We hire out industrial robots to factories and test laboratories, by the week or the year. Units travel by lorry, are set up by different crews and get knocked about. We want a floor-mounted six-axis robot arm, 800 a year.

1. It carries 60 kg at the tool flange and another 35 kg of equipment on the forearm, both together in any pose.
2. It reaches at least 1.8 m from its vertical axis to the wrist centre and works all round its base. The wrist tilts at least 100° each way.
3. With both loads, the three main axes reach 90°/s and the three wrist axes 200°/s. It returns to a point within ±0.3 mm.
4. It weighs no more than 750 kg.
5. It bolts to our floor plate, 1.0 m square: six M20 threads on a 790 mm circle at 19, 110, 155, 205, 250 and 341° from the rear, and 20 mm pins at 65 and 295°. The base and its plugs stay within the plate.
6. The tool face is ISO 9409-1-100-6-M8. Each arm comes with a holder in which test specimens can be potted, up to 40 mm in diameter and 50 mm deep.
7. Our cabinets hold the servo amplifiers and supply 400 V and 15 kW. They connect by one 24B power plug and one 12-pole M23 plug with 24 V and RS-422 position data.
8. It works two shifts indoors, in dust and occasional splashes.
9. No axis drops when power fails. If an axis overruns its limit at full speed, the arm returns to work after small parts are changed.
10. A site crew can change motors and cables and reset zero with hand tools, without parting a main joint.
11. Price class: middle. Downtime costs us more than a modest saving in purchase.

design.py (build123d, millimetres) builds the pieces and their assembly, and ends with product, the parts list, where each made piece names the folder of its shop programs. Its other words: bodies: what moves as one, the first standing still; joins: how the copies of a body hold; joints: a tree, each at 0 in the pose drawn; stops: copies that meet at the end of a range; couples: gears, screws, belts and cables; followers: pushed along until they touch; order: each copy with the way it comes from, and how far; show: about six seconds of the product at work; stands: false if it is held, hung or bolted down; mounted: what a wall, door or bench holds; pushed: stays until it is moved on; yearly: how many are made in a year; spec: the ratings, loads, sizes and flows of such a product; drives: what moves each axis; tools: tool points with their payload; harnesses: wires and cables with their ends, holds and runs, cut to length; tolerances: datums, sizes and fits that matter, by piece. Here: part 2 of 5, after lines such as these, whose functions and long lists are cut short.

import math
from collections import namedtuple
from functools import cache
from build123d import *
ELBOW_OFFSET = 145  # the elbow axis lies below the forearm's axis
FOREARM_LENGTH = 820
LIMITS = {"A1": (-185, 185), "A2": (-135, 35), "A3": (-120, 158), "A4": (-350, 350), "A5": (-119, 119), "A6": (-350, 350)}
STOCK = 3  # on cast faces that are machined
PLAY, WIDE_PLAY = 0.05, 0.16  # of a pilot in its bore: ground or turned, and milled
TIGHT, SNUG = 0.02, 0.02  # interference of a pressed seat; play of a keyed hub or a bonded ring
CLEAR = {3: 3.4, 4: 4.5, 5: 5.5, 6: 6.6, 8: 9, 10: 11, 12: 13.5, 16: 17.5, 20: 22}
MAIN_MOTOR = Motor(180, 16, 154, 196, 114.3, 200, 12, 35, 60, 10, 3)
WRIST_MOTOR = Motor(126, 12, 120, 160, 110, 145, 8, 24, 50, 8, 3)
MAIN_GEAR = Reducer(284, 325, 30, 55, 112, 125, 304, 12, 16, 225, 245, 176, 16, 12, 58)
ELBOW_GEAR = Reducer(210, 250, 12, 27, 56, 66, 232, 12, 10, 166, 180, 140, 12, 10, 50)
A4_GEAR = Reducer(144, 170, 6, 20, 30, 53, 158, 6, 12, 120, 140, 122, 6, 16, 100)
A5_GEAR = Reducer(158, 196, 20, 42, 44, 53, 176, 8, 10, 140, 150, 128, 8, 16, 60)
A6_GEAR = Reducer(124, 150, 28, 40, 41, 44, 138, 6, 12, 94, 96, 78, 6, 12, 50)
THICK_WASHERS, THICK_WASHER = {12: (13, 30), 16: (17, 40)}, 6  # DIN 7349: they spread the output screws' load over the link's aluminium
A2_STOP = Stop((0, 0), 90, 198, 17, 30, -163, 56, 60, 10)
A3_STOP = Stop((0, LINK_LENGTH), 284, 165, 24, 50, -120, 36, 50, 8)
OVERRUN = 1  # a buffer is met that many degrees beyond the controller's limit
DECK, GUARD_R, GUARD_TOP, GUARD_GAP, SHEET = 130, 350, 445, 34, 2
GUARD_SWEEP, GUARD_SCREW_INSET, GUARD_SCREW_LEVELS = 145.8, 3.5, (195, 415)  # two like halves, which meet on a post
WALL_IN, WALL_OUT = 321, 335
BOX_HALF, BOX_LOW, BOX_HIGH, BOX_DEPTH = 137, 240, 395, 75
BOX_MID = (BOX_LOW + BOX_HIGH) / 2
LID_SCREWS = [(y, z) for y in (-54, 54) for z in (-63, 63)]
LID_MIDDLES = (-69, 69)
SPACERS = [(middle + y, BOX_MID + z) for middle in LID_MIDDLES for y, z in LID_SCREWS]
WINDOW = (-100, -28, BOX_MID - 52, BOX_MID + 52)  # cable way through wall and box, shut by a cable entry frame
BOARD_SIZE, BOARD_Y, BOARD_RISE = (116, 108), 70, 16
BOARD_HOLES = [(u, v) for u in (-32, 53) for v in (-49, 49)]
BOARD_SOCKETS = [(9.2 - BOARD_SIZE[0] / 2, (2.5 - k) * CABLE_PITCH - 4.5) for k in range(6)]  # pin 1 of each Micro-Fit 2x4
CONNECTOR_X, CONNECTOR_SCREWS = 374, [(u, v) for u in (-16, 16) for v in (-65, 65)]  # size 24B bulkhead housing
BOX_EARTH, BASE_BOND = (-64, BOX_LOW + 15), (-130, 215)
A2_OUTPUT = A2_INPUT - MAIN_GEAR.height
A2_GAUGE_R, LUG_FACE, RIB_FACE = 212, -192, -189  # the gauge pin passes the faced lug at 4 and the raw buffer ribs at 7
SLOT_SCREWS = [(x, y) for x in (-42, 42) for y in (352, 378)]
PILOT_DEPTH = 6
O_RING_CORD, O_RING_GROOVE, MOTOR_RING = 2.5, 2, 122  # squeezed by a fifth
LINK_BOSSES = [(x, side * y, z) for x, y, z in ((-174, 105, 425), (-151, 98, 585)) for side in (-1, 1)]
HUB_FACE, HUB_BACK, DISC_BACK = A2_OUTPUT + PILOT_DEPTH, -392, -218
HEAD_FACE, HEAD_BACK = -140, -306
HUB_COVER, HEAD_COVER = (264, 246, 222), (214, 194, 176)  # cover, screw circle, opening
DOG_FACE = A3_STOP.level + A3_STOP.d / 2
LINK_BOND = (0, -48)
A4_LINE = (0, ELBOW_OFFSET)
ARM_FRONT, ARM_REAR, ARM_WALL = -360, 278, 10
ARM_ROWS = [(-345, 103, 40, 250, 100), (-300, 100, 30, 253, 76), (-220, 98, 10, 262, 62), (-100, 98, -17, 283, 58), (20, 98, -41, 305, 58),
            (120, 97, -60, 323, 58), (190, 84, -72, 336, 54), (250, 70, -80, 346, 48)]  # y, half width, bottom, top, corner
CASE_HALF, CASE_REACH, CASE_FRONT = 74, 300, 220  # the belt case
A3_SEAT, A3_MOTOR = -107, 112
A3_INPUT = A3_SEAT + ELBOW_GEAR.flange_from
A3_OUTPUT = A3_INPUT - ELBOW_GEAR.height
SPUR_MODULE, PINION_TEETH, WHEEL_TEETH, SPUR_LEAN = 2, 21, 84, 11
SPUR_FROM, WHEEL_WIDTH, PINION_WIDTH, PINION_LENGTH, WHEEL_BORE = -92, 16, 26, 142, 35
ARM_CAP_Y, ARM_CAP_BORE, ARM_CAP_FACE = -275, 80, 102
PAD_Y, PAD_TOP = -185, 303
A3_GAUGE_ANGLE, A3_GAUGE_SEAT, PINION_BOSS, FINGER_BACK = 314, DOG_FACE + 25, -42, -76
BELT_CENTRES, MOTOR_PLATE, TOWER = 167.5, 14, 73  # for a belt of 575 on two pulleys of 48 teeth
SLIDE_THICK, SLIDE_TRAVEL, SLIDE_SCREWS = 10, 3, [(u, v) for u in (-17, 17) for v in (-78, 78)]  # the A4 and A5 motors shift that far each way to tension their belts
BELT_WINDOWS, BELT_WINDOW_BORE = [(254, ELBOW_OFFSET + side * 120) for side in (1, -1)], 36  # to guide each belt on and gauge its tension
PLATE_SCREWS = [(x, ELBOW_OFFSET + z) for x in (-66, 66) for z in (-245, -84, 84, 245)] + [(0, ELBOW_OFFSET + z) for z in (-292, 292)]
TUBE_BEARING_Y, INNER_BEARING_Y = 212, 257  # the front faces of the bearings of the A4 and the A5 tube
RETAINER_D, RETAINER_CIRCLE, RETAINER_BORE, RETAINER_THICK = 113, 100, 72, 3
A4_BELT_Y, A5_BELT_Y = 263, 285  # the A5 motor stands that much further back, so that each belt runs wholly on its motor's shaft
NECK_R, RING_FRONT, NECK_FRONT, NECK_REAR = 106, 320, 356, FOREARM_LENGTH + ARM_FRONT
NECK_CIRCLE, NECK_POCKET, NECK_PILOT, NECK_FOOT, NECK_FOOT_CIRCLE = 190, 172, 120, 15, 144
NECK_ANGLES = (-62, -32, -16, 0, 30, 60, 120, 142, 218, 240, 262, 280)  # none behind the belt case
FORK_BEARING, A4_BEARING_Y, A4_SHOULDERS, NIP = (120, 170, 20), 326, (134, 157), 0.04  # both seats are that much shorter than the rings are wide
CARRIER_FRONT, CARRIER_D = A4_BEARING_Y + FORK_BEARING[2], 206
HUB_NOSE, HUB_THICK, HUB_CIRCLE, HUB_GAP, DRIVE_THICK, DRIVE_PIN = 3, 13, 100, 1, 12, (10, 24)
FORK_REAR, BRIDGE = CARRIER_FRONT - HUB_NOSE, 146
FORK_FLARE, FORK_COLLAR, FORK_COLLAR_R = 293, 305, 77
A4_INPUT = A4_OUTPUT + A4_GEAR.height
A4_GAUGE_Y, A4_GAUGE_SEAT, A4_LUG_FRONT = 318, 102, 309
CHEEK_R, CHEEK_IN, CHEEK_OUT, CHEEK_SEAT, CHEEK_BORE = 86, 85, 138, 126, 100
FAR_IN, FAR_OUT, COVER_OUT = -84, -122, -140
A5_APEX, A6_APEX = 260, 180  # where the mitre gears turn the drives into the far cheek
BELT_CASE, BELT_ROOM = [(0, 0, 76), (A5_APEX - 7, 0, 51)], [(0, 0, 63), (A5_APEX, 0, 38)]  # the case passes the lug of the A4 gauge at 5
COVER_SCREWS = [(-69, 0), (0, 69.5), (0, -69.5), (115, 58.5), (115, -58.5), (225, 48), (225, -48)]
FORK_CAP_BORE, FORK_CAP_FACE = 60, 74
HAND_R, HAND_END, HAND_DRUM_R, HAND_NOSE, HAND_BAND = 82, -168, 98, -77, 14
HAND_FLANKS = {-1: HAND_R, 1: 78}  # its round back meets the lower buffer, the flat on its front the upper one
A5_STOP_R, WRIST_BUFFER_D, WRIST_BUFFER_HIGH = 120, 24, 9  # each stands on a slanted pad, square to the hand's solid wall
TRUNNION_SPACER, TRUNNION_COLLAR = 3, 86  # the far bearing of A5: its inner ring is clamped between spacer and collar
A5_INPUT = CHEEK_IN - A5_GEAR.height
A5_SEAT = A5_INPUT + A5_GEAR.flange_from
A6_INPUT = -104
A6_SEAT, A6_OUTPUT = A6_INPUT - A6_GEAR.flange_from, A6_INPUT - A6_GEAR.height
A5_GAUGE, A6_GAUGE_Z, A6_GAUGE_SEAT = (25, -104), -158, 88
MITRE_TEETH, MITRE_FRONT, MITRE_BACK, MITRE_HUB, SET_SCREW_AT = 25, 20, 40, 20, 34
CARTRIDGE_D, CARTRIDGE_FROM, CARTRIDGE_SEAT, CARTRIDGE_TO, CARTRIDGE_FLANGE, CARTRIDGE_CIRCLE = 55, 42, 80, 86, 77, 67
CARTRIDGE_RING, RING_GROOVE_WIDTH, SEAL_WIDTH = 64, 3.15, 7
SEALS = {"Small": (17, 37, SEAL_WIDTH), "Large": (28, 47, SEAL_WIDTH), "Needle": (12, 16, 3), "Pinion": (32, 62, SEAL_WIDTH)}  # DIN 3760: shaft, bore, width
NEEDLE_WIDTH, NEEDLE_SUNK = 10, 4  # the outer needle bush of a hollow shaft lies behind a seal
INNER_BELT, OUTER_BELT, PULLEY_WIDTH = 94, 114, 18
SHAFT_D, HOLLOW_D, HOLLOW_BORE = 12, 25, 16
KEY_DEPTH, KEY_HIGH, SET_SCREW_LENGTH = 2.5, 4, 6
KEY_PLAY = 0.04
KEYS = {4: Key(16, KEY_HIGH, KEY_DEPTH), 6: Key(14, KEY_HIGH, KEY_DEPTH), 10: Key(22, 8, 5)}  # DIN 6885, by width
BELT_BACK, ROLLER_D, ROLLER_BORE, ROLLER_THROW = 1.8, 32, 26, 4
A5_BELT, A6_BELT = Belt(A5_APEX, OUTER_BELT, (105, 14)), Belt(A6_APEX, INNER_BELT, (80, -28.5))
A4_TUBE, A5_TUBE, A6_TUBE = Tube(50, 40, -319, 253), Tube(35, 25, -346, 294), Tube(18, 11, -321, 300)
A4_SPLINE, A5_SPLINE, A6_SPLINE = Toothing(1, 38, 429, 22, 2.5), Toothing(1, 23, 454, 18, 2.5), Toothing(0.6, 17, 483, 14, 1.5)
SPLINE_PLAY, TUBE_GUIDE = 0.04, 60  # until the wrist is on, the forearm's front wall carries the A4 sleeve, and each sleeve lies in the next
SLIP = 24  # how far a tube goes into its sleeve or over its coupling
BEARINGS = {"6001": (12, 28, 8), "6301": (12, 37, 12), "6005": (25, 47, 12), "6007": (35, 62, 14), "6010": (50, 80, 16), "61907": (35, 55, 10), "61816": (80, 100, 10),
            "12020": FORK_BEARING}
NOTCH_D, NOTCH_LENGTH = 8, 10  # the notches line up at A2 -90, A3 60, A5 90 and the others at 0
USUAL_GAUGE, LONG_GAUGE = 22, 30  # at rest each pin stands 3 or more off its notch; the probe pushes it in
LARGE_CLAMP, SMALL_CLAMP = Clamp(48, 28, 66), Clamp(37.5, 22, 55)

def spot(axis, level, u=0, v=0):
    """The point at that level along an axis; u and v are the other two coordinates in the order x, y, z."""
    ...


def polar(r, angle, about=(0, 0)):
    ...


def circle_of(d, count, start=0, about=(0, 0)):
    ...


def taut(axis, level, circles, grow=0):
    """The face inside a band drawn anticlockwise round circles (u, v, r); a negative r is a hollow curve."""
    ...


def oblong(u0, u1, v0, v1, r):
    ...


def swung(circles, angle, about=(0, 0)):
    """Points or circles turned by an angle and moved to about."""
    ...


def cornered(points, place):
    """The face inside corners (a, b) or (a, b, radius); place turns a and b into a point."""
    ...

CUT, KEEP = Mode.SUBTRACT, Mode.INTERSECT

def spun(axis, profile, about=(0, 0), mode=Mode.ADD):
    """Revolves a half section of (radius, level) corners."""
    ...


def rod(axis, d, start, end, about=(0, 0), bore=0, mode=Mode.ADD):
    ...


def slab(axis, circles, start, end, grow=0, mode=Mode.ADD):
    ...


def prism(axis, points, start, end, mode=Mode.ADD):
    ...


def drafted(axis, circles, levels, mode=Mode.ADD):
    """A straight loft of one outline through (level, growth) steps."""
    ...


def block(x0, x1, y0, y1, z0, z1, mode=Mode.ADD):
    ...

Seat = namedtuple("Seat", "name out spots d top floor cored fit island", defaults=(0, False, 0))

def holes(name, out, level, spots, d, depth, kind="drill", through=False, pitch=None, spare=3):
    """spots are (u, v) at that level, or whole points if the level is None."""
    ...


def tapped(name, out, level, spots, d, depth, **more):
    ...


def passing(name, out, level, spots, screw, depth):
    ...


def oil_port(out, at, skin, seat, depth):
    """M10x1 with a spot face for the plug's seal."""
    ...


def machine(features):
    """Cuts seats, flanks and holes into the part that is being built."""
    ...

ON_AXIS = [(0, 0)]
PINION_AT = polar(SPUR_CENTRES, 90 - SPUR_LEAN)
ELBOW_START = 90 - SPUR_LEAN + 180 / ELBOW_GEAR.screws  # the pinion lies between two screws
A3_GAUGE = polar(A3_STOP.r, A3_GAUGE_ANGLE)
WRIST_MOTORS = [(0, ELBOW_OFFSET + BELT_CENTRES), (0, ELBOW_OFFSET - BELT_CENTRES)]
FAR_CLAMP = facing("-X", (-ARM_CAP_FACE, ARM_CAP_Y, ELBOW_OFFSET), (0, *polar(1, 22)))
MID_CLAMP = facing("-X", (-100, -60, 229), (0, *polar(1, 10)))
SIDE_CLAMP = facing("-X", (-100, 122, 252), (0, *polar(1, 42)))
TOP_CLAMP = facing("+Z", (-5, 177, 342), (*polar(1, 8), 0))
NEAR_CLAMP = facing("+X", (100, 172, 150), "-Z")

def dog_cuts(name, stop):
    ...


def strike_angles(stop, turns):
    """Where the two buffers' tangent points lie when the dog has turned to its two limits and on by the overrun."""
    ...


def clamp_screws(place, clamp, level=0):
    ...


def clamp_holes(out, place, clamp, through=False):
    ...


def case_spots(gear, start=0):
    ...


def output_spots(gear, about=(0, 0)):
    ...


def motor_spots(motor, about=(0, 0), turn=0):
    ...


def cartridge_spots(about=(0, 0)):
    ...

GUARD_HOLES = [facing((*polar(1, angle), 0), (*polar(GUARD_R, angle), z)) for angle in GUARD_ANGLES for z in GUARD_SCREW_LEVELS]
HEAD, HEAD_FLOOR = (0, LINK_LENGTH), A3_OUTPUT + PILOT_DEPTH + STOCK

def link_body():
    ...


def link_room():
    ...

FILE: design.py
LINK_CUTS = [
    Seat("A2 pilot", "+X", ON_AXIS, MAIN_GEAR.output, HUB_FACE, A2_OUTPUT, 118, True),
    passing("A2 output screws", "+X", A2_OUTPUT, output_spots(MAIN_GEAR), 16, 24),
    Seat("A3 recess", "+X", [HEAD], ELBOW_GEAR.body + 6, HEAD_FACE + 1, A3_OUTPUT + PILOT_DEPTH, 88),
    Seat("A3 pilot", "+X", [HEAD], ELBOW_GEAR.output, A3_OUTPUT + PILOT_DEPTH, A3_OUTPUT, 88, True),
    passing("A3 output screws", "+X", A3_OUTPUT, output_spots(ELBOW_GEAR, HEAD), 12, 20),
    tapped("equipment holes", "+X", None, LINK_BOSSES, 8, 20, through=True),
    *dog_cuts("A2 buffers", A2_STOP), *dog_cuts("A3 buffers", A3_STOP),
    holes("A3 notch", "+X", DOG_FACE, [polar(A3_STOP.r, A3_STOP.middle, HEAD)], NOTCH_D, NOTCH_LENGTH, "ream"),
    tapped("A2 gauge", "+X", HUB_FACE, [(A2_GAUGE_R, 0)], 10, HUB_FACE - DISC_BACK, through=True, pitch=1),
    Seat("A2 gauge seat", "-X", [(A2_GAUGE_R, 0)], 25, DISC_BACK - 2, DISC_BACK),
    Seat("hub cover face", "-X", ON_AXIS, HUB_COVER[0] + 8, HUB_BACK - STOCK, HUB_BACK, HUB_COVER[2] - 2),
    Seat("head cover face", "-X", [HEAD], HEAD_COVER[0] + 8, HEAD_BACK - STOCK, HEAD_BACK, HEAD_COVER[2] - 2),
    Seat("A2 screw seats", "-X", output_spots(MAIN_GEAR), THICK_WASHERS[16][1] + 1, A2_OUTPUT - 24, A2_OUTPUT - 22),
    Seat("A3 screw seats", "-X", output_spots(ELBOW_GEAR, HEAD), THICK_WASHERS[12][1] + 1, A3_OUTPUT - 20, A3_OUTPUT - 18),
    tapped("bonding screw", "+X", A2_OUTPUT - 4, [LINK_BOND], 6, 20, through=True),
    tapped("hub cover screws", "-X", HUB_BACK, circle_of(HUB_COVER[1], 6), 6, 12),
    tapped("head cover screws", "-X", HEAD_BACK, circle_of(HEAD_COVER[1], 6, 0, HEAD), 6, 12),
]


def make_link_arm():
    with BuildPart() as link:
        add(link_body())
        add(link_room(), mode=CUT)
        machine(LINK_CUTS)
    return link.part


def arm_section(y, half, low, high, r, wall=0):
    """Flat sides and round shoulders; the top rises and the belly falls to the parting."""
    side = half - r
    crown = 0.08 * side
    return taut("Y", y, [(-side, low + r + crown, r), (0, low + r, r), (side, low + r + crown, r), (side, high - r - crown, r), (0, high - r, r), (-side, high - r - crown, r)], -wall)


CASE_SIDE = oblong(-CASE_HALF, CASE_HALF, ELBOW_OFFSET - CASE_REACH, ELBOW_OFFSET + CASE_REACH, 48)


@cache
def forearm_body():
    with BuildPart() as case:
        slab("Y", CASE_SIDE, CASE_FRONT, ARM_REAR + STOCK)
        fillet(case.faces().sort_by(Axis.Y)[0].edges(), 12)
    with BuildPart() as body:
        loft([arm_section(*row) for row in ARM_ROWS])
        spun("Y", [(0, ARM_FRONT - 7), (NECK_R, ARM_FRONT - 7), (NECK_R, -341, 3), (96, -332), (0, -332)], A4_LINE)
        add(case.part)
        spun("X", [(0, A3_SEAT - STOCK), (132, A3_SEAT - STOCK), (134, -62, 22), (0, -54)])  # the A3 gear housing
        slab("X", swung([(110, 0, 40), (A3_STOP.r, 0, 20)], A3_GAUGE_ANGLE), DOG_FACE + 4, A3_GAUGE_SEAT)
        first, last = strike_angles(A3_STOP, [90 - end for end in LIMITS["A3"]])  # the finger that strikes the A3 buffers
        inner, outer = (A3_STOP.r + side * (A3_STOP.d / 2 - 3) for side in (-1, 1))
        for root, levels in ((inner, (HEAD_FACE + 6, A3_SEAT + 4)), (112, (A3_SEAT + 2, FINGER_BACK))):
            slab("X", swung([(root, 4, 4), (outer, 4, 4)], last) + swung([(outer, -4, 4), (root, -4, 4)], first), *levels)
        half = MAIN_MOTOR.square / 2 + 2
        drafted("X", swung(oblong(-half, half, -half, half, 18), -SPUR_LEAN, PINION_AT), [(50, 2), (A3_MOTOR + STOCK, 0)])
        for side in (-1, 1):
            spun("X", [(0, side * 70), (56, side * 70), (48, side * ARM_CAP_FACE), (0, side * ARM_CAP_FACE)], (ARM_CAP_Y, ELBOW_OFFSET))
        drafted("Z", [(-36, PAD_Y, 24), (36, PAD_Y, 24)], [(225, 14), (PAD_TOP + STOCK, 0)])  # seat for equipment
        drafted("Z", [(p.position.X, p.position.Y, 14) for p in clamp_screws(TOP_CLAMP, SMALL_CLAMP)], [(315, 4), (TOP_CLAMP.position.Z, 0)])
        for place, root in ((NEAR_CLAMP, 70), (MID_CLAMP, -70), (SIDE_CLAMP, -70)):
            drafted("X", [(p.position.Y, p.position.Z, 14) for p in clamp_screws(place, SMALL_CLAMP)], [(root, 4), (place.position.X, 0)])
    return body.part


@cache
def forearm_room():
    with BuildPart() as room:
        loft([arm_section(*row, ARM_WALL) for row in ARM_ROWS])
        prism("Z", [(-76, -334), (76, -334), (76, -225), (95, -205), (95, CASE_FRONT), (-95, CASE_FRONT), (-95, -205), (-76, -225)], -100, 400, KEEP)
        spun("Y", [(0, TUBE_BEARING_Y - 5), (55, TUBE_BEARING_Y - 5), (62, CASE_FRONT + 1), (0, CASE_FRONT + 1)], A4_LINE, CUT)
        slab("Z", [(-36, PAD_Y, 17), (36, PAD_Y, 17)], 230, PAD_TOP - 32)
        spun("X", [(0, -120), (130, -120), (130, -60, 20), (0, -52)], mode=CUT)
        spun("X", [(0, -120), (44, -120), (42, PINION_BOSS, 5), (0, PINION_BOSS)], PINION_AT, CUT)
        slab("X", swung(oblong(-88, 88, -88, 88, 18), -SPUR_LEAN, PINION_AT), 80, 100, mode=CUT)
        for place, side in ((NEAR_CLAMP, 1), (MID_CLAMP, -1), (SIDE_CLAMP, -1)):
            slab("X", [(p.position.Y, p.position.Z, 10) for p in clamp_screws(place, SMALL_CLAMP)], side * 100, side * 79, mode=CUT)
        spun("Y", [(0, ARM_FRONT - 20), (TUBE_GUIDE / 2 - STOCK, ARM_FRONT - 20), (TUBE_GUIDE / 2 - STOCK, ARM_FRONT + 4), (52, ARM_FRONT + 14, 5), (52, -325), (0, -325)], A4_LINE)
        rod("Y", 73, 180, 240, A4_LINE)
        drafted("Y", CASE_SIDE, [(CASE_FRONT + ARM_WALL, -9), (ARM_REAR - 28, -9), (ARM_REAR - 22, -15), (ARM_REAR + 20, -15)])  # the rim thickens under the screws
        rod("X", 106, 60, A3_MOTOR + 20, PINION_AT)
        rod("X", ARM_CAP_BORE - 8, 60, ARM_CAP_FACE + 20, (ARM_CAP_Y, ELBOW_OFFSET))
        rod("X", 54, A3_INPUT + 1, PINION_BOSS + 8, PINION_AT)
        rod("X", 202, A3_SEAT - 20, -71)
    return room.part


RETAINER_Y, RETAINER_SCREWS = TUBE_BEARING_Y + BEARINGS["6010"][2], circle_of(RETAINER_CIRCLE, 4, 45)
CASE_PLUG, A3_PLUGS = (0, -124), [polar(78, angle) for angle in (270, 228)]
FOREARM_CUTS = [
    Seat("A3 case face", "-X", ON_AXIS, 272, A3_SEAT - STOCK, A3_SEAT, 200),
    Seat("A3 case bore", "-X", ON_AXIS, ELBOW_GEAR.body, A3_SEAT, A3_INPUT + 2, 200, True),
    tapped("A3 case screws", "-X", A3_SEAT, case_spots(ELBOW_GEAR, ELBOW_START), 12, 28),
    tapped("A3 gauge", "-X", DOG_FACE + 4, [A3_GAUGE], 10, A3_GAUGE_SEAT - DOG_FACE - 4, through=True, pitch=1),
    Seat("window seats", "-X", BELT_WINDOWS, BELT_WINDOW_BORE + 8, -CASE_HALF - 4, 1 - CASE_HALF),
    Seat("belt windows", "-X", BELT_WINDOWS, BELT_WINDOW_BORE, 1 - CASE_HALF, 18 - CASE_HALF, 0, True),
    *[clamp_holes("-X", place, SMALL_CLAMP) for place in (FAR_CLAMP, MID_CLAMP, SIDE_CLAMP)],
    Seat("A3 motor face", "+X", [PINION_AT], 256, A3_MOTOR + STOCK, A3_MOTOR, 104),
    Seat("A3 motor bore", "+X", [PINION_AT], MAIN_MOTOR.pilot, A3_MOTOR, 75, 104, True),
    Seat("pinion bearing and seal", "+X", [PINION_AT], BEARINGS["6007"][1], PINION_BOSS, SPUR_FROM + PINION_WIDTH, 52, True),
    tapped("A3 motor screws", "+X", A3_MOTOR, motor_spots(MAIN_MOTOR, PINION_AT, -SPUR_LEAN), 12, 22),
    Seat("cap bore", "+X", [(ARM_CAP_Y, ELBOW_OFFSET)], ARM_CAP_BORE, ARM_CAP_FACE, 75, ARM_CAP_BORE - 10, True),
    Seat("oil plug seats", "+X", A3_PLUGS, 20, -56, -60),
    tapped("A3 oil plugs", "-X", -71, A3_PLUGS, 10, 12, through=True, pitch=1),
    Seat("tube guide", "-Y", [A4_LINE], TUBE_GUIDE, ARM_FRONT - 7, ARM_FRONT + 8, TUBE_GUIDE - 8),
    Seat("spigot end", "-Y", [A4_LINE], 220, ARM_FRONT - 7, ARM_FRONT - 4, TUBE_GUIDE),
    Seat("wrist face", "-Y", [A4_LINE], 220, ARM_FRONT - 4, ARM_FRONT, 0, True, NECK_PILOT - WIDE_PLAY),
    tapped("neck screws", "-Y", ARM_FRONT, circle_of(NECK_FOOT_CIRCLE, 12, 15, A4_LINE), 8, 18),
    Seat("retainer face", "+Y", [A4_LINE], RETAINER_D + 2, CASE_FRONT + ARM_WALL, RETAINER_Y, 68),
    Seat("tube bearing", "+Y", [A4_LINE], BEARINGS["6010"][1], RETAINER_Y, TUBE_BEARING_Y, 68, True),
    tapped("retainer screws", "+Y", RETAINER_Y, swung(RETAINER_SCREWS, 0, A4_LINE), 5, 11),
    tapped("motor plate screws", "+Y", ARM_REAR, PLATE_SCREWS, 6, 16),
    tapped("drain plug", "+Y", CASE_FRONT + ARM_WALL, [CASE_PLUG], 10, ARM_WALL, through=True, pitch=1),
    Seat("equipment pad", "+Z", [(0, PAD_Y)], 130, PAD_TOP + STOCK, PAD_TOP),
    tapped("equipment holes", "+Z", PAD_TOP, [(-42, PAD_Y), (42, PAD_Y)], 12, 20),
    holes("equipment pin", "+Z", PAD_TOP, [(0, PAD_Y)], 8, 12, "ream"),
    clamp_holes("+Z", TOP_CLAMP, SMALL_CLAMP),
    clamp_holes("+X", NEAR_CLAMP, SMALL_CLAMP),
]


def make_forearm():
    with BuildPart() as arm:
        add(forearm_body())
        add(forearm_room(), mode=CUT)
        split(bisect_by=Plane.XZ.offset(-ARM_REAR))
        machine(FOREARM_CUTS)
    return arm.part


PLATE_BACK = ARM_REAR + MOTOR_PLATE
SLIDE_LEVELS = [PLATE_BACK, PLATE_BACK + A5_BELT_Y - A4_BELT_Y]
SLIDE_SIDE = [c for turn in (0, 180) for c in swung([(51, -51, 12), (51, 51, 12), (17, 81, 13), (-17, 81, 13)], turn)]
TUNNEL_HALF, TUNNEL_ROOF = 45, SLIDE_LEVELS[1] - MOTOR_PLATE
BELT_TUNNEL = swung([(side * u, v, 8) for side in (1, -1) for u, v in ((18, -79), (TUNNEL_HALF - 8, -44), (TUNNEL_HALF - 8, BELT_CENTRES))[::side]], 0, WRIST_MOTORS[1])


@cache
def motor_plate_body():  # the middle motor stands on a tower, behind its coupling, the lower one on a hollow step, over its belt
    low = WRIST_MOTORS[1]
    with BuildPart() as body:
        drafted("Y", CASE_SIDE, [(ARM_REAR - STOCK, 0), (PLATE_BACK + 2, -0.5)])
        drafted("Y", swung(oblong(-64, 64, -64, 64, 12), 0, A4_LINE), [(PLATE_BACK, 2), (PLATE_BACK + TOWER + STOCK, 0)])
        drafted("Y", swung(SLIDE_SIDE, 0, low), [(PLATE_BACK, 1.5), (SLIDE_LEVELS[1] + 2, 0.5)])
        drafted("Y", oblong(-TUNNEL_HALF, TUNNEL_HALF, low[1], ELBOW_OFFSET, 6), [(PLATE_BACK, 10), (SLIDE_LEVELS[1] - 2, 9)])
        for about in (A4_LINE, *WRIST_MOTORS):
            spun("Y", [(0, ARM_REAR - 5), (50, ARM_REAR - 5), (52, PLATE_BACK + TOWER + 5), (0, PLATE_BACK + TOWER + 5)], about, CUT)
        drafted("Y", BELT_TUNNEL, [(ARM_REAR - 5, 1), (TUNNEL_ROOF, 0)], CUT)
    return body.part


MOTOR_PLATE_CUTS = [
    Seat("A6 motor face", "+Y", [A4_LINE], 180, PLATE_BACK + TOWER + STOCK, PLATE_BACK + TOWER, 100),
    Seat("A6 motor pilot", "+Y", [A4_LINE], WRIST_MOTOR.pilot, PLATE_BACK + TOWER, PLATE_BACK + TOWER - PILOT_DEPTH, 100, True),
    tapped("A6 motor screws", "+Y", PLATE_BACK + TOWER, motor_spots(WRIST_MOTOR, A4_LINE), 8, 18),
    *[Seat("slide face", "+Y", [about], 198, level + 2, level, 98) for about, level in zip(WRIST_MOTORS, SLIDE_LEVELS)],
    *[tapped("slide screws", "+Y", level, swung(SLIDE_SCREWS, 0, about), 8, MOTOR_PLATE, through=True) for about, level in zip(WRIST_MOTORS, SLIDE_LEVELS)],
    Seat("screw seats", "+Y", PLATE_SCREWS, 12, PLATE_BACK + 2, PLATE_BACK),
    passing("plate screws", "+Y", PLATE_BACK, PLATE_SCREWS, 6, MOTOR_PLATE),
]


def make_motor_plate():
    with BuildPart() as plate:
        add(motor_plate_body())
        split(bisect_by=Plane.XZ.offset(-ARM_REAR), keep=Keep.BOTTOM)
        machine(MOTOR_PLATE_CUTS)
    return plate.part


A4_SEAT = A4_INPUT - A4_GEAR.flange_to
NECK_SPOTS = [polar(NECK_CIRCLE / 2, a) for a in NECK_ANGLES]
NECK_FLOOR = NECK_REAR - NECK_FOOT


@cache
def neck_body():
    with BuildPart() as body:
        spun("Y", [(NECK_POCKET / 2 - STOCK, NECK_FRONT - STOCK), (NECK_R - 2, NECK_FRONT - STOCK), (NECK_R, NECK_REAR + STOCK), (NECK_PILOT / 2 - STOCK - 0.5, NECK_REAR + STOCK),
                   (NECK_PILOT / 2 - STOCK, NECK_FLOOR - STOCK), (NECK_POCKET / 2 - STOCK - 2.5, NECK_FLOOR - STOCK, 5)])
    return body.part


NECK_CUTS = [
    Seat("rear face", "+Y", ON_AXIS, 220, NECK_REAR + STOCK, NECK_REAR, 110),
    Seat("groove at the joint", "+Y", ON_AXIS, 220, NECK_REAR, NECK_REAR - 10, 0, False, 2 * NECK_R - 4),
    Seat("front face", "-Y", ON_AXIS, 220, NECK_FRONT - STOCK, NECK_FRONT, 162),
    Seat("pocket", "-Y", ON_AXIS, NECK_POCKET, NECK_FRONT, NECK_FLOOR - 8, 158, True),
    Seat("floor", "-Y", ON_AXIS, NECK_POCKET - 8, NECK_FLOOR - 8, NECK_FLOOR, 110),
    Seat("pilot", "+Y", ON_AXIS, NECK_PILOT, NECK_REAR, NECK_FLOOR - STOCK - 1, 110, True),
    passing("neck screws", "+Y", NECK_REAR, circle_of(NECK_FOOT_CIRCLE, 12, 15), 8, NECK_FOOT),
    tapped("wrist screws", "-Y", NECK_FRONT, NECK_SPOTS, 8, 22),
]


def make_wrist_neck():
    with BuildPart() as neck:
        add(neck_body())
        machine(NECK_CUTS)
    return neck.part


RING_BACK = NECK_FRONT - 0.5
CARRIER_SCREWS = [polar(NECK_CIRCLE / 2, a) for a in (-46, 46, 180)]
HUB_SPOTS, DRIVE_PINS = circle_of(HUB_CIRCLE, 8, 180 / A4_GEAR.out_screws), circle_of(HUB_CIRCLE, 4, -180 / A4_GEAR.out_screws)


@cache
def ring_body():  # the wrist's own flange, which holds the fork's bearing; a lug carries the gauge out over the fork's collar
    bore = A4_SHOULDERS[1] / 2 - STOCK
    with BuildPart() as body:
        spun("Y", [(bore + 0.5, RING_FRONT), (NECK_R + 0.5, RING_FRONT, 3), (NECK_R + 1.2, RING_BACK + STOCK), (bore - 0.5, RING_BACK + STOCK)])
        drafted("Y", [(-18, FORK_COLLAR_R + 10, 5), (18, FORK_COLLAR_R + 10, 5), (9, A4_GAUGE_SEAT - 3, 5), (-9, A4_GAUGE_SEAT - 3, 5)], [(A4_LUG_FRONT, 0), (A4_BEARING_Y, 0.6)])
    return body.part


RING_CUTS = [
    Seat("rear face", "+Y", ON_AXIS, 226, NECK_FRONT + STOCK, RING_BACK, 146),
    Seat("carrier seat", "+Y", ON_AXIS, CARRIER_D, RING_BACK, CARRIER_FRONT, 146, True),
    Seat("bearing seat", "+Y", ON_AXIS, FORK_BEARING[1] + PLAY, CARRIER_FRONT, A4_BEARING_Y + NIP, 146, True),  # G7: the outer ring slides in and is clamped
    Seat("lip", "+Y", ON_AXIS, A4_SHOULDERS[1], A4_BEARING_Y + NIP, RING_FRONT - 1, 146),
    Seat("screw seats", "-Y", NECK_SPOTS, 14, RING_FRONT, RING_FRONT + 8),
    passing("wrist screws", "-Y", RING_FRONT + 8, NECK_SPOTS, 8, CARRIER_FRONT - RING_FRONT - 8),
    tapped("carrier screws", "+Y", CARRIER_FRONT, CARRIER_SCREWS, 5, CARRIER_FRONT - RING_FRONT, through=True),
    Seat("gauge seat", "+Z", [(0, A4_GAUGE_Y)], 24, NECK_R + 2, A4_GAUGE_SEAT),
    tapped("A4 gauge", "+Z", A4_GAUGE_SEAT, [(0, A4_GAUGE_Y)], 10, A4_GAUGE_SEAT - FORK_COLLAR_R, through=True, pitch=1),
]


@cache
def carrier_body():  # the wrist screws clamp it between ring and neck
    bore, front, rear = A4_GEAR.body / 2 - STOCK, CARRIER_FRONT - STOCK, A4_SEAT + STOCK
    with BuildPart() as body:
        spun("Y", [(bore - 0.6, front), (CARRIER_D / 2 + 2.6, front), (CARRIER_D / 2 + 2.2, NECK_FRONT + STOCK), (NECK_POCKET / 2 + STOCK + 0.6, NECK_FRONT + STOCK, 4),
                   (NECK_POCKET / 2 + STOCK - 0.4, rear), (bore + 1, rear)])
    return body.part

CARRIER_CUTS = [
    Seat("front face", "-Y", ON_AXIS, 220, CARRIER_FRONT - STOCK, CARRIER_FRONT, 134),
    Seat("rim", "-Y", ON_AXIS, 220, CARRIER_FRONT, NECK_FRONT + STOCK + 1, 0, True, CARRIER_D - WIDE_PLAY),
    Seat("relief", "-Y", ON_AXIS, A4_SHOULDERS[1], CARRIER_FRONT, CARRIER_FRONT + 1.5, 134),
    Seat("A4 case face", "+Y", ON_AXIS, 190, A4_SEAT + STOCK, A4_SEAT, 134),
    Seat("spigot", "+Y", ON_AXIS, 220, A4_SEAT, NECK_FRONT, 0, True, NECK_POCKET - WIDE_PLAY),
    Seat("A4 case bore", "+Y", ON_AXIS, A4_GEAR.body + 0.5, A4_SEAT, CARRIER_FRONT + 1, 134, True),  # the dowels centre the reducer, and its case is tightened last
    tapped("A4 case screws", "+Y", A4_SEAT, case_spots(A4_GEAR), 6, 14),
    passing("wrist screws", "-Y", CARRIER_FRONT, NECK_SPOTS, 8, NECK_FRONT - CARRIER_FRONT + STOCK),
    Seat("counterbores", "+Y", CARRIER_SCREWS, 9.5, NECK_FRONT, NECK_FRONT - 6),
    passing("carrier screws", "+Y", NECK_FRONT - 6, CARRIER_SCREWS, 5, NECK_FRONT - CARRIER_FRONT - 6),
]


def make_a4_carrier():
    with BuildPart() as carrier:
        add(carrier_body())
        machine(CARRIER_CUTS)
    return carrier.part


def make_wrist_ring():
    with BuildPart() as ring:
        add(ring_body())
        machine(RING_CUTS)
    return ring.part


FORK_ROWS = [(0, -90, 136, 84, 14), (45, -90, 136, 83, 14), (85, -90, 135, 81, 14), (120, -90, 133, 79, 15), (152, -90, 122, 77, 24), (188, -88, 94, 73, 42), (225, -80, 74, 70, 60),
             (270, -72, 69, 68, 65), (312, -70, 70, 70, 68)]  # y, far side, near side, half height, corner
CROSS_SHAFTS = [(A6_APEX, 0), (A5_APEX, 0)]
ROLLER_SEATS = [(1 - belt.level, (belt.roller[0] - ROLLER_THROW, -belt.roller[1])) for belt in (A5_BELT, A6_BELT)]
A5_GAUGE_SEAT, ROLLER_PAD = FAR_IN - USUAL_GAUGE, FAR_IN + 7


def beside_hand(side, *points):
    """Points (outward, behind) from the middle of an A5 buffer's foot, with the hand at its stop."""
    turn = 180 - LIMITS["A5"][1] - OVERRUN
    return swung([(A5_STOP_R + u, -side * (HAND_FLANKS[side] + WRIST_BUFFER_HIGH + v), *more) for u, v, *more in points], side * turn)


@cache
def fork_body():
    with BuildPart() as body:
        loft([taut("Y", y, oblong(far, near, -half, half, r)) for y, far, near, half, r in FORK_ROWS])
        slab("X", [(A6_APEX, 0, 48), (A5_APEX - 4.5, 0, 48)], -100, -40)
        prism("Z", [(-120, -10), (CHEEK_IN + 1, -10), (CHEEK_IN + 1, BRIDGE, 28), (FAR_IN - 1, BRIDGE, 28), (FAR_IN - 1, 116), (-120, 116)], -100, 100, CUT)
        pad = WRIST_BUFFER_D / 2 + 3
        for side in HAND_FLANKS:
            prism("X", beside_hand(side, (-pad, 0), (pad, 0), (pad + 5, 6), (-4, 20)), -pad, pad)
        spun("X", [(0, CHEEK_IN - STOCK), (CHEEK_R - 10, CHEEK_IN - STOCK), (CHEEK_R - 10, CHEEK_IN + 0.5), (CHEEK_R, CHEEK_IN + 0.5, 3), (CHEEK_R, CHEEK_OUT, 8), (0, CHEEK_OUT)])
        with BuildPart(mode=Mode.PRIVATE) as case:
            slab("X", BELT_CASE, FAR_IN, FAR_OUT - STOCK)
            fillet(case.faces().sort_by(Axis.X)[-1].edges(), 5)
        add(case.part)
        spun("X", [(0, FAR_IN - 4), (68, FAR_IN - 4), (62, HAND_NOSE - TRUNNION_SPACER), (0, HAND_NOSE - TRUNNION_SPACER)])
        slab("X", [(15, -55, 24), (*A5_GAUGE, 13)], FAR_IN - 6, A5_GAUGE_SEAT)  # ear for the gauge
        spun("X", [(0, FAR_IN - 2), (13, FAR_IN - 2), (9, ROLLER_PAD, 2), (0, ROLLER_PAD)], ROLLER_SEATS[1][1])  # pad behind the A6 roller
        spigot = FORK_BEARING[0] / 2 + STOCK
        spun("Y", [(0, FORK_FLARE), (67, FORK_FLARE), (FORK_COLLAR_R + STOCK, FORK_COLLAR + 4), (FORK_COLLAR_R + STOCK, A4_BEARING_Y + 2), (spigot, A4_BEARING_Y + STOCK), (spigot, FORK_REAR + STOCK), (0, FORK_REAR + STOCK)])
        spun("X", [(0, 40), (44, 40), (39, FORK_CAP_FACE), (0, FORK_CAP_FACE)], (A5_APEX, 0))
    return body.part


@cache
def fork_room():  # two oil-filled gear chambers, and the dry belt case with the posts of its rollers
    with BuildPart() as room:
        slab("Y", oblong(-42, 60, -48, 48, 24), BRIDGE + 6, A6_APEX + MITRE_BACK + 1)
        slab("Y", oblong(-42, 52, -52, 52, 38), A5_APEX - 27.5, A5_APEX + 44)
        slab("X", BELT_ROOM, FAR_IN - 8, FAR_OUT - 20)
        for level, at in ROLLER_SEATS:
            spun("X", [(0, FAR_IN), (11, FAR_IN), (10, level - 2), (0, level - 2)], at, CUT)
        for at in CROSS_SHAFTS:
            rod("X", CARTRIDGE_D - 7, -100, -30, at)
        rod("X", BEARINGS["61816"][1] - 7, -100, -60)
        rod("X", FORK_CAP_BORE - 8, 30, FORK_CAP_FACE + 20, (A5_APEX, 0))
        rod("Y", FORK_CAP_BORE - 8, BRIDGE - 20, A6_APEX)
        rod("Y", CARTRIDGE_D - 7, A5_APEX, FORK_REAR + 20)
        rod("X", CHEEK_BORE - 8, 60, CHEEK_OUT + 20)
    return room.part


A5_BUFFERS = [[Vector(0, *at) for at in beside_hand(side, (0, 0), (0, -1))] for side in HAND_FLANKS]
FORK_CUTS = [
    Seat("rear face", "+Y", ON_AXIS, 146, FORK_REAR + STOCK, FORK_REAR, 46),
    Seat("bearing seat", "+Y", ON_AXIS, 164, FORK_REAR, A4_BEARING_Y + NIP, 0, True, FORK_BEARING[0] + TIGHT / 2),
    Seat("bearing shoulder", "+Y", ON_AXIS, 164, A4_BEARING_Y + NIP, A4_BEARING_Y - 1, 0, False, A4_SHOULDERS[0]),
    Seat("collar", "+Y", ON_AXIS, 170, A4_BEARING_Y - 1, FORK_COLLAR, 0, True, 2 * FORK_COLLAR_R),
    Seat("input cartridge seat", "+Y", ON_AXIS, CARTRIDGE_FLANGE + 3, FORK_REAR, A5_APEX + CARTRIDGE_SEAT, 46, True),
    Seat("input cartridge bore", "+Y", ON_AXIS, CARTRIDGE_D, A5_APEX + CARTRIDGE_SEAT, A5_APEX + 43, 46, True),
    tapped("input cartridge screws", "+Y", A5_APEX + CARTRIDGE_SEAT, cartridge_spots(), 5, 12),
    tapped("A4 hub screws", "+Y", FORK_REAR, HUB_SPOTS, 8, 20),
    Seat("front cap bore", "-Y", ON_AXIS, FORK_CAP_BORE, BRIDGE, BRIDGE + 7, FORK_CAP_BORE - 10, True),
    Seat("A6 shaft bearing", "-Y", ON_AXIS, BEARINGS["6001"][1], A6_APEX + MITRE_BACK + 1, A6_APEX + CARTRIDGE_FROM + 8, 0, True),
    holes("A6 shaft way", "-Y", A6_APEX + CARTRIDGE_FROM + 8, ON_AXIS, 23, 3, through=True),
    holes("oil ways", "-Y", A6_APEX + MITRE_BACK + 1, [(0, -24), (0, 24)], 8, 12, through=True),
    *oil_port("-Z", (0, 186), -75, -71, 24), *oil_port("-Z", (0, 270), -70, -66, 15),
    *[tapped("A5 buffers", tuple(ahead - foot), None, [foot], 6, 11, spare=1.6) for foot, ahead in A5_BUFFERS],  # the lower one ends 3 short of the oil bath
    Seat("cartridge seats", "-X", CROSS_SHAFTS, CARTRIDGE_FLANGE + 1, FAR_OUT, -CARTRIDGE_SEAT, 46),
    Seat("cross cartridge bores", "-X", CROSS_SHAFTS, CARTRIDGE_D, -CARTRIDGE_SEAT, -30, 46, True),
    Seat("trunnion bearing", "-X", ON_AXIS, BEARINGS["61816"][1], FAR_IN - 8, HAND_NOSE - TRUNNION_SPACER + 1, 90, True),
    tapped("cross cartridge screws", "-X", -CARTRIDGE_SEAT, [s for at in CROSS_SHAFTS for s in cartridge_spots(at)], 5, 12),
    *[Seat("roller seat", "-X", [at], 24, level - 2, level) for level, at in ROLLER_SEATS],
    *[tapped("roller screws", "-X", level, [at], 8, 17, through=through) for (level, at), through in zip(ROLLER_SEATS, (False, True))],
    tapped("cover screws", "-X", FAR_OUT, COVER_SCREWS, 5, 12),
    tapped("A5 gauge", "-X", A5_GAUGE_SEAT, [A5_GAUGE], 10, USUAL_GAUGE - 6, through=True, pitch=1),
    Seat("side cap bore", "+X", [(A5_APEX, 0)], FORK_CAP_BORE, FORK_CAP_FACE, FORK_CAP_FACE - 10, FORK_CAP_BORE - 10, True),
    Seat("screw recess", "+X", ON_AXIS, 152, CHEEK_OUT + 2, CHEEK_SEAT, CHEEK_BORE - 10),
    Seat("centring bore", "+X", ON_AXIS, CHEEK_BORE, CHEEK_SEAT, CHEEK_IN - STOCK - 1, CHEEK_BORE - 10, True),
    passing("A5 output screws", "+X", CHEEK_SEAT, output_spots(A5_GEAR), 8, CHEEK_SEAT - CHEEK_IN + STOCK),
    holes("A4 notch", "+Z", FORK_COLLAR_R, [(0, A4_GAUGE_Y)], NOTCH_D, NOTCH_LENGTH, "ream"),
]


def make_fork():
    with BuildPart() as fork:
        add(fork_body())
        add(fork_room(), mode=CUT)
        split(bisect_by=Plane.YZ.offset(FAR_OUT))
        rod("X", 2 * CHEEK_R - 10, CHEEK_IN - STOCK - 1, CHEEK_IN, mode=CUT)
        machine(FORK_CUTS)
    return fork.part


@cache
def belt_cover_body():
    with BuildPart() as body:
        loft([taut("X", FAR_OUT + STOCK, BELT_CASE), taut("X", FAR_OUT - 8, BELT_CASE, -0.4), taut("X", COVER_OUT, BELT_ROOM, 2)], ruled=True)
        drafted("X", BELT_ROOM, [(FAR_OUT + STOCK + 1, 0), (COVER_OUT + 5, -1)], CUT)
    return body.part


BELT_COVER_CUTS = [
    Seat("screw seats", "-X", COVER_SCREWS, 10, COVER_OUT, FAR_OUT - 7),
    passing("cover screws", "-X", FAR_OUT - 7, COVER_SCREWS, 5, 7),
]


def make_belt_cover():
    with BuildPart() as cover:
        add(belt_cover_body())
        split(bisect_by=Plane.YZ.offset(FAR_OUT), keep=Keep.BOTTOM)
        machine(BELT_COVER_CUTS)
    return cover.part


@cache
def hand_body():
    with BuildPart() as body:
        spun("Z", [(0, HAND_END - STOCK), (HAND_R, HAND_END - STOCK), (HAND_R, -90, 14), (66, -78), (0, -78)])
        loft([taut("Z", z, oblong(far, near, -half, half, r)) for z, far, near, half, r in ((-5, -58, 48, 80, 46), (-55, -62, 52, 79, 52), (-92, -74, 70, 77, 68))])
        prism("X", [(-90, -175), (-HAND_FLANKS[1], -175), (-HAND_FLANKS[1], -100), (-90, -80)], -60, 60, CUT)  # the flat on its front
        spun("X", [(0, A5_SEAT + STOCK), (HAND_DRUM_R, A5_SEAT + STOCK), (HAND_DRUM_R, A5_SEAT - HAND_BAND), (HAND_DRUM_R - 2, A5_SEAT - HAND_BAND - 2), (HAND_DRUM_R - 1, -6, 50), (76, -54, 20), (56, -62, 4), (56, -72), (52, -72), (52, HAND_NOSE - STOCK), (0, HAND_NOSE - STOCK)])
        slab("X", oblong(-24, 24, HAND_END - STOCK, A6_GAUGE_Z + 14, 5), 60, A6_GAUGE_SEAT)
        rod("X", 18, FAR_IN + 3, -60, A5_GAUGE)  # boss for the notch
    return body.part


@cache
def hand_room():
    with BuildPart() as room:
        spun("X", [(0, 100), (75, 100), (75, 22), (85, 14, 6), (85, -8, 30), (66, -44, 12), (24, -50), (24, -100), (0, -100)])
        rod("Z", 82, -100, -46, mode=CUT)
        block(-90, 30, -90, 90, -100, -68, CUT)
        spun("Z", [(0, -30), (24, -30), (24, -CARTRIDGE_SEAT - STOCK), (35, -CARTRIDGE_SEAT - STOCK, 3), (35, A6_INPUT - 2), (58, A6_INPUT - 2, 3), (58, A6_SEAT - STOCK), (72, A6_SEAT - STOCK, 3), (72, -190), (0, -190)])
    return room.part


HAND_CUTS = [
    Seat("A5 case face", "+X", ON_AXIS, A5_GEAR.flange + 2, HAND_R + 1, A5_SEAT, 138),
    Seat("A5 case bore", "+X", ON_AXIS, A5_GEAR.body, A5_SEAT, A5_INPUT - 1, 88, True),
    tapped("A5 case screws", "+X", A5_SEAT, case_spots(A5_GEAR), 8, 15, spare=1.6),  # the two lowest end 3 short of the A6 cartridge's seat
    tapped("A6 gauge", "+X", A6_GAUGE_SEAT, [(0, A6_GAUGE_Z)], 10, 16, through=True, pitch=1),
    Seat("nose", "-X", ON_AXIS, 110, HAND_NOSE - STOCK, HAND_NOSE, 46),
    Seat("trunnion bore", "-X", ON_AXIS, CARTRIDGE_D, HAND_NOSE, -44, 46, True),
    tapped("trunnion screws", "-X", HAND_NOSE, cartridge_spots(), 5, 12),
    holes("A5 notch", "-X", FAR_IN + 3, [A5_GAUGE], NOTCH_D, NOTCH_LENGTH, "ream"),
    Seat("end face", "-Z", ON_AXIS, 190, HAND_END - STOCK, HAND_END, 142),
    Seat("A6 case pocket", "-Z", ON_AXIS, A6_GEAR.flange + 2, HAND_END, A6_SEAT, 114),
    Seat("A6 case bore", "-Z", ON_AXIS, A6_GEAR.body, A6_SEAT, A6_INPUT + 1, 46, True),
    Seat("cartridge seat", "-Z", ON_AXIS, CARTRIDGE_FLANGE + 1, A6_INPUT + 1, -CARTRIDGE_SEAT, 46),
    Seat("cartridge bore", "-Z", ON_AXIS, CARTRIDGE_D, -CARTRIDGE_SEAT, -45, 46, True),
    tapped("cartridge screws", "-Z", -CARTRIDGE_SEAT, cartridge_spots(), 5, 12),
    tapped("A6 case screws", "-Z", A6_SEAT, case_spots(A6_GEAR, 15), 6, 16),
    holes("oil ways", "-Z", A6_INPUT + 1, [(0, -50), (0, 50)], 8, 37, through=True),  # the mitre gears and both reducers share one oil bath
    *oil_port("+Y", (4, 0), HAND_DRUM_R + 1, HAND_DRUM_R - 2, 12), *oil_port("+Y", (0, -92), HAND_R + 1, HAND_R - 5, 25),
]


def make_tilting_housing():
    with BuildPart() as hand:
        add(hand_body())
        add(hand_room(), mode=CUT)
        machine(HAND_CUTS)
    return hand.part


# ---------------------------------------------------------------- sheet metal and board

def make_cable_guard():
    with BuildPart() as guard:
        section = cornered([(GUARD_R, DECK + 1), (GUARD_R + SHEET, DECK + 1), (GUARD_R + SHEET, GUARD_TOP), (GUARD_R, GUARD_TOP)], lambda r, z: spot("Z", z, *polar(r, GUARD_GAP)))
        revolve(section, Axis.Z, GUARD_SWEEP)
        with Locations(*GUARD_HOLES):
            Cylinder(3.5, 10, mode=CUT)
    return guard.part


BOX_BEND, BOX_CORNER, BOX_SEAM = 2, 4.5, SHEET + 0.2  # the walls meet edge to edge and are welded; the beads are not drawn
GASKET, GASKET_SQUEEZED, FRAME_THICK, FRAME_WIDTH, LID_SKIRT = 5, 3.5, 3, 8, 15  # closed-cell CR sponge, squeezed by 30% when the lid lies on its spacers
SEAL_WASHER = (5, 10, 1)
LID_LEVEL = WALL_OUT + BOX_DEPTH
BOX_RIM, BOX_HALF_HIGH = LID_LEVEL - GASKET_SQUEEZED, (BOX_HIGH - BOX_LOW) / 2
BOARD_SPOTS = [(BOARD_Y + u, BOX_MID + v) for u, v in BOARD_HOLES]
CONNECTOR_CUTOUT, DATA_SOCKET = oblong(-17.5, 17.5, -56, 56, 3), (382, BOX_LOW + 35)


def make_connection_box():
    with BuildPart() as box:
        for axis, low, high, start, end in (("Z", -BOX_HALF, BOX_HALF, BOX_LOW, BOX_HIGH), ("Y", BOX_LOW, BOX_HIGH, -BOX_HALF, BOX_HALF)):
            floor = WALL_OUT + SHEET
            prism(axis, [(BOX_RIM, low), (WALL_OUT, low, BOX_BEND + SHEET), (WALL_OUT, high, BOX_BEND + SHEET), (BOX_RIM, high), (BOX_RIM, high - SHEET),
                         (floor, high - SHEET, BOX_BEND), (floor, low + SHEET, BOX_BEND), (BOX_RIM, low + SHEET)], start + BOX_CORNER, end - BOX_CORNER)
            for wall in (low, high - SHEET):
                prism(axis, [(WALL_OUT + BOX_CORNER, wall), (BOX_RIM, wall), (BOX_RIM, wall + SHEET), (WALL_OUT + BOX_CORNER, wall + SHEET)], start + BOX_SEAM, end - BOX_SEAM)
        slab("X", oblong(*WINDOW, 15), WALL_OUT - 1, WALL_OUT + 3, grow=4, mode=CUT)
        slab("Y", swung(CONNECTOR_CUTOUT, 0, (CONNECTOR_X, BOX_MID)), -BOX_HALF - 1, -BOX_HALF + 3, mode=CUT)
        machine([passing("spacers", "-X", WALL_OUT, SPACERS, 5, SHEET),
                 passing("earth screw", "-X", WALL_OUT, [BOX_EARTH], 6, SHEET),
                 holes("standoffs", "-X", WALL_OUT, BOARD_SPOTS, 4.2, SHEET, through=True),
                 passing("connector screws", "-Y", -BOX_HALF, swung(CONNECTOR_SCREWS, 0, (CONNECTOR_X, BOX_MID)), 4, SHEET),
                 holes("data socket", "+Y", BOX_HALF, [DATA_SOCKET], 20.5, SHEET, through=True)])
    return box.part


# A lid, its gasket and its opening in the frame, about the lid's middle; +x looks away from the other lid.
LID_HALF = BOX_HALF - LID_MIDDLES[1]
LID_OPENING = oblong(FRAME_WIDTH - LID_HALF, LID_HALF - FRAME_WIDTH, FRAME_WIDTH - BOX_HALF_HIGH, BOX_HALF_HIGH - FRAME_WIDTH, 3)
GASKET_SIDE = [(u, v, r + FRAME_WIDTH - 1.5) for u, v, r in LID_OPENING]
FRAME_SIDE = oblong(SHEET - BOX_HALF, BOX_HALF - SHEET, SHEET - BOX_HALF_HIGH, BOX_HALF_HIGH - SHEET, 0.5)
LID_END, LID_TOP = LID_HALF + 0.5 + SHEET, BOX_HALF_HIGH + 0.5 + SHEET


def make_box_frame():  # welded into the box's mouth: a land all round each lid
    with BuildPart() as frame:
        slab("Z", FRAME_SIDE, 0, FRAME_THICK)
        for middle in LID_MIDDLES:
            slab("Z", swung(LID_OPENING, 0, (middle, 0)), 0, FRAME_THICK, mode=CUT)
    return frame.part


def make_lid_gasket():
    with BuildPart() as gasket:
        slab("Z", GASKET_SIDE, 0, GASKET)
        slab("Z", LID_OPENING, 0, GASKET, mode=CUT)
    return gasket.part


def make_box_lid():
    edge, outer = SHEET - LID_SKIRT, BOX_BEND + SHEET
    skirt = lambda at, side: [(side * at, SHEET, outer), (side * at, edge), (side * (at - SHEET), edge), (side * (at - SHEET), 0, BOX_BEND)][::side]
    with BuildPart() as lid:
        prism("X", skirt(LID_TOP, 1) + skirt(LID_TOP, -1), -LID_HALF, LID_END - BOX_CORNER)
        prism("Y", skirt(LID_END, 1) + [(0, 0), (0, SHEET)], BOX_CORNER - LID_TOP, LID_TOP - BOX_CORNER)
        machine([passing("screws", "+Z", SHEET, LID_SCREWS, 5, SHEET)])
    return lid.part


SLIDE_SLOTS = [[(u, v + side * SLIDE_TRAVEL, CLEAR[8] / 2) for side in (-1, 1)] for u, v in SLIDE_SCREWS]
SLIDE_BORE, SLIDE_CUTS = WRIST_MOTOR.pilot + 0.5, [tapped("motor screws", "+Z", SLIDE_THICK, motor_spots(WRIST_MOTOR), 8, SLIDE_THICK, through=True)]


def make_motor_slide():
    with BuildPart() as slide:
        slab("Z", SLIDE_SIDE, 0, SLIDE_THICK)
        rod("Z", SLIDE_BORE, 0, SLIDE_THICK, mode=CUT)
        for slot in SLIDE_SLOTS:
            slab("Z", slot, 0, SLIDE_THICK, mode=CUT)
        machine(SLIDE_CUTS)
    return slide.part


def make_bearing_retainer():  # shuts the A4 tube's bearing in
    with BuildPart() as plate:
        rod("Z", RETAINER_D, 0, RETAINER_THICK, bore=RETAINER_BORE)
        machine([passing("screws", "+Z", RETAINER_THICK, RETAINER_SCREWS, 5, RETAINER_THICK)])
    return plate.part


SLOT_COVER_SIDE = oblong(-54, 54, 340, 389, 8)


def make_slot_cover():
    with BuildPart() as cover:
        slab("Z", SLOT_COVER_SIDE, 0, SHEET)
        machine([passing("screws", "+Z", SHEET, SLOT_SCREWS, 6, SHEET)])
    return cover.part


COVER_THICK, GLAND_HOLE = 3, 50.5


def round_cover(sizes):  # closes the link arm and holds a hose gland on the axis
    with BuildPart() as cover:
        rod("Z", sizes[0], 0, COVER_THICK, bore=GLAND_HOLE)
        machine([passing("screws", "+Z", COVER_THICK, circle_of(sizes[1], 6), 6, COVER_THICK)])
    return cover.part


def make_hub_cover():
    return round_cover(HUB_COVER)


def make_head_cover():
    return round_cover(HEAD_COVER)


def make_resolver_board():
    with BuildPart() as board:
        Box(*BOARD_SIZE, 1.6, align=(Align.CENTER, Align.CENTER, Align.MIN))
        machine([holes("screws", "+Z", 1.6, BOARD_HOLES, 3.2, 1.6, through=True),
                 holes("pegs", "+Z", 1.6, [(u - 4.32, v + peg) for u, v in BOARD_SOCKETS for peg in (2.16, 6.86)], 3, 1.6, through=True)])
    return board.part


# outside and inside: (diameter, up to z) steps from z = 0; keyways: (width, middle z, diameter there); grooves, and recesses in the bore: (diameter, from z, to z); nose: a larger chamfer at the far end.
Turned = namedtuple("Turned", "outside inside keyways grooves nose recesses", defaults=((), (), (), 0, ()))
EDGE = 0.5


def stepped(steps, sign):
    """The (radius, z) corners of a run of steps, with a chamfer on each edge that stands out."""
    points, z = [], 0
    for k, (d, end) in enumerate(steps):
        rises = [sign * (d - steps[n][0]) / 2 if 0 <= n < len(steps) else 9 for n in (k - 1, k + 1)]
        first, last = (d > 0 and rise > EDGE for rise in rises)
        edge = min(EDGE, (end - z) / 4)
        points += [(d / 2 - sign * edge, z), (d / 2, z + edge)] if first else [(d / 2, z)]
        points += [(d / 2, end - edge), (d / 2 - sign * edge, end)] if last else [(d / 2, end)]
        z = end
    return points


def turned(shape):
    length = shape.outside[-1][1]
    inside = stepped(shape.inside or [(0, length)], -1)
    spun("Z", stepped(shape.outside, 1) + inside[::-1])
    for d, start, end in shape.grooves:
        rod("Z", d + 10, start, end, bore=d, mode=CUT)
    for d, start, end in shape.recesses:
        rod("Z", d, start, end, mode=CUT)
    if shape.nose:
        r = shape.outside[-1][0] / 2
        spun("Z", [(r + 1, length - shape.nose - 1), (r + 1, length + 1), (r - shape.nose - 1, length + 1)], mode=CUT)
    for width, z, d in shape.keyways:
        slab("X", key_outline(width, z), d / 2 - KEYS[width].depth, d, mode=CUT)


def key_outline(width, z=0, length=None):
    length = length or KEYS[width].length
    return [(0, z + side * (length - width) / 2, width / 2) for side in (-1, 1)]


def hub_keyway(bore, high=KEY_HIGH - KEY_DEPTH):
    """How far from the axis a hub's keyway reaches."""
    return round(bore) / 2 + high + 0.2


def broached(shape, width, high=KEY_HIGH - KEY_DEPTH):
    block(0, hub_keyway(shape.inside[0][0], high), -(width + KEY_PLAY) / 2, (width + KEY_PLAY) / 2, -1, shape.outside[-1][1] + 1, CUT)


KEY_AT = (MITRE_BACK - MITRE_FRONT) / 2
JOURNAL, COLLAR_TO = CARTRIDGE_TO - MITRE_FRONT, INNER_BELT - MITRE_FRONT


def needle_bore(length):
    return [(HOLLOW_BORE - TIGHT, NEEDLE_WIDTH), (14, length - NEEDLE_WIDTH - NEEDLE_SUNK), (HOLLOW_BORE - TIGHT, length)]


def cartridge_shaft(d, seal, belt, key):
    end = belt + PULLEY_WIDTH - MITRE_FRONT
    return Turned([(d, JOURNAL), (SEALS[seal][0], belt - MITRE_FRONT), (d, end)], needle_bore(end) if d == HOLLOW_D else (), [(key, KEY_AT, d), (key, end - PULLEY_WIDTH / 2, d)])


def spline_end(spline, length):
    """The groove into which the hob runs out, and the nose."""
    start = length - spline.engaged
    return {"grooves": [(round(spline.module * (spline.teeth - 3), 1), start - round(14 * spline.module), start)], "nose": spline.nose}


SHORT_SHAFT = cartridge_shaft(SHAFT_D, "Small", INNER_BELT, 4)
LONG_SHAFT = cartridge_shaft(SHAFT_D, "Small", OUTER_BELT, 4)
HOLLOW_SHAFT = cartridge_shaft(HOLLOW_D, "Large", INNER_BELT, 6)
INPUT_LENGTH, A6_ROD_LENGTH = (spline.mouth + spline.engaged - apex - MITRE_FRONT for spline, apex in ((A5_SPLINE, A5_APEX), (A6_SPLINE, A6_APEX)))
A5_INPUT_SHAFT = Turned([(HOLLOW_D, JOURNAL), (SEALS["Large"][0], COLLAR_TO), (HOLLOW_D, INPUT_LENGTH)], needle_bore(INPUT_LENGTH), [(6, KEY_AT, HOLLOW_D)], **spline_end(A5_SPLINE, INPUT_LENGTH))
A6_INPUT_SHAFT = Turned([(SHAFT_D, A6_ROD_LENGTH - A6_SPLINE.engaged - 1), (round(A6_SPLINE.module * (A6_SPLINE.teeth + 2), 1), A6_ROD_LENGTH)], (), [(4, KEY_AT, SHAFT_D)], **spline_end(A6_SPLINE, A6_ROD_LENGTH))
A5_ROD_FROM = A5_INPUT + 24
A5_ROD_LENGTH = A5_ROD_FROM + OUTER_BELT + PULLEY_WIDTH
A5_CROSS_SHAFT = Turned([(SHAFT_D, A5_ROD_LENGTH)], (), [(4, KEY_AT, SHAFT_D), (4, A5_ROD_LENGTH - PULLEY_WIDTH / 2, SHAFT_D)])


def cartridge_sleeve(bearing):
    _, seat, width = BEARINGS[bearing]
    length, ring = CARTRIDGE_TO - CARTRIDGE_FROM, CARTRIDGE_RING - CARTRIDGE_FROM
    return Turned([(CARTRIDGE_D - SNUG, CARTRIDGE_SEAT - CARTRIDGE_FROM), (CARTRIDGE_FLANGE, length), (seat + 8, length + SEAL_WIDTH)],
                  [(seat - TIGHT / 2, width), (seat - 4, length - width), (seat - TIGHT / 2, length + SEAL_WIDTH)],
                  grooves=[(CARTRIDGE_D - 2 * O_RING_GROOVE, ring - RING_GROOVE_WIDTH / 2, ring + RING_GROOVE_WIDTH / 2)])


def spline_sleeve(spline, tube, d, shrink, between=0):
    """Splined at its mouth, shrunk on its tube at the other end; between: the bore in which the next sleeve lies."""
    seat, tips = FOREARM_LENGTH + tube.front - spline.mouth, round(spline.module * (spline.teeth - 1.4), 1)
    splined = [(tips, spline.engaged), (between, seat)] if between else [(tips, seat)]
    return Turned([(d, seat + SLIP)], [*splined, (tube.d - shrink, seat + SLIP)])


A4_SLEEVE, A5_SLEEVE, A6_SLEEVE = spline_sleeve(A4_SPLINE, A4_TUBE, TUBE_GUIDE - 2, 0.09, 43.5), spline_sleeve(A5_SPLINE, A5_TUBE, 42, 0.08), spline_sleeve(A6_SPLINE, A6_TUBE, 23.5, 0.04)
SMALL_SLEEVE, LARGE_SLEEVE = cartridge_sleeve("6301"), cartridge_sleeve("6005")
TRUNNION_LENGTH = LARGE_SLEEVE.outside[-1][1]
TRUNNION_FACE = -HAND_NOSE - CARTRIDGE_FROM
TRUNNION_HEADS = TRUNNION_FACE + CARTRIDGE_TO - CARTRIDGE_SEAT
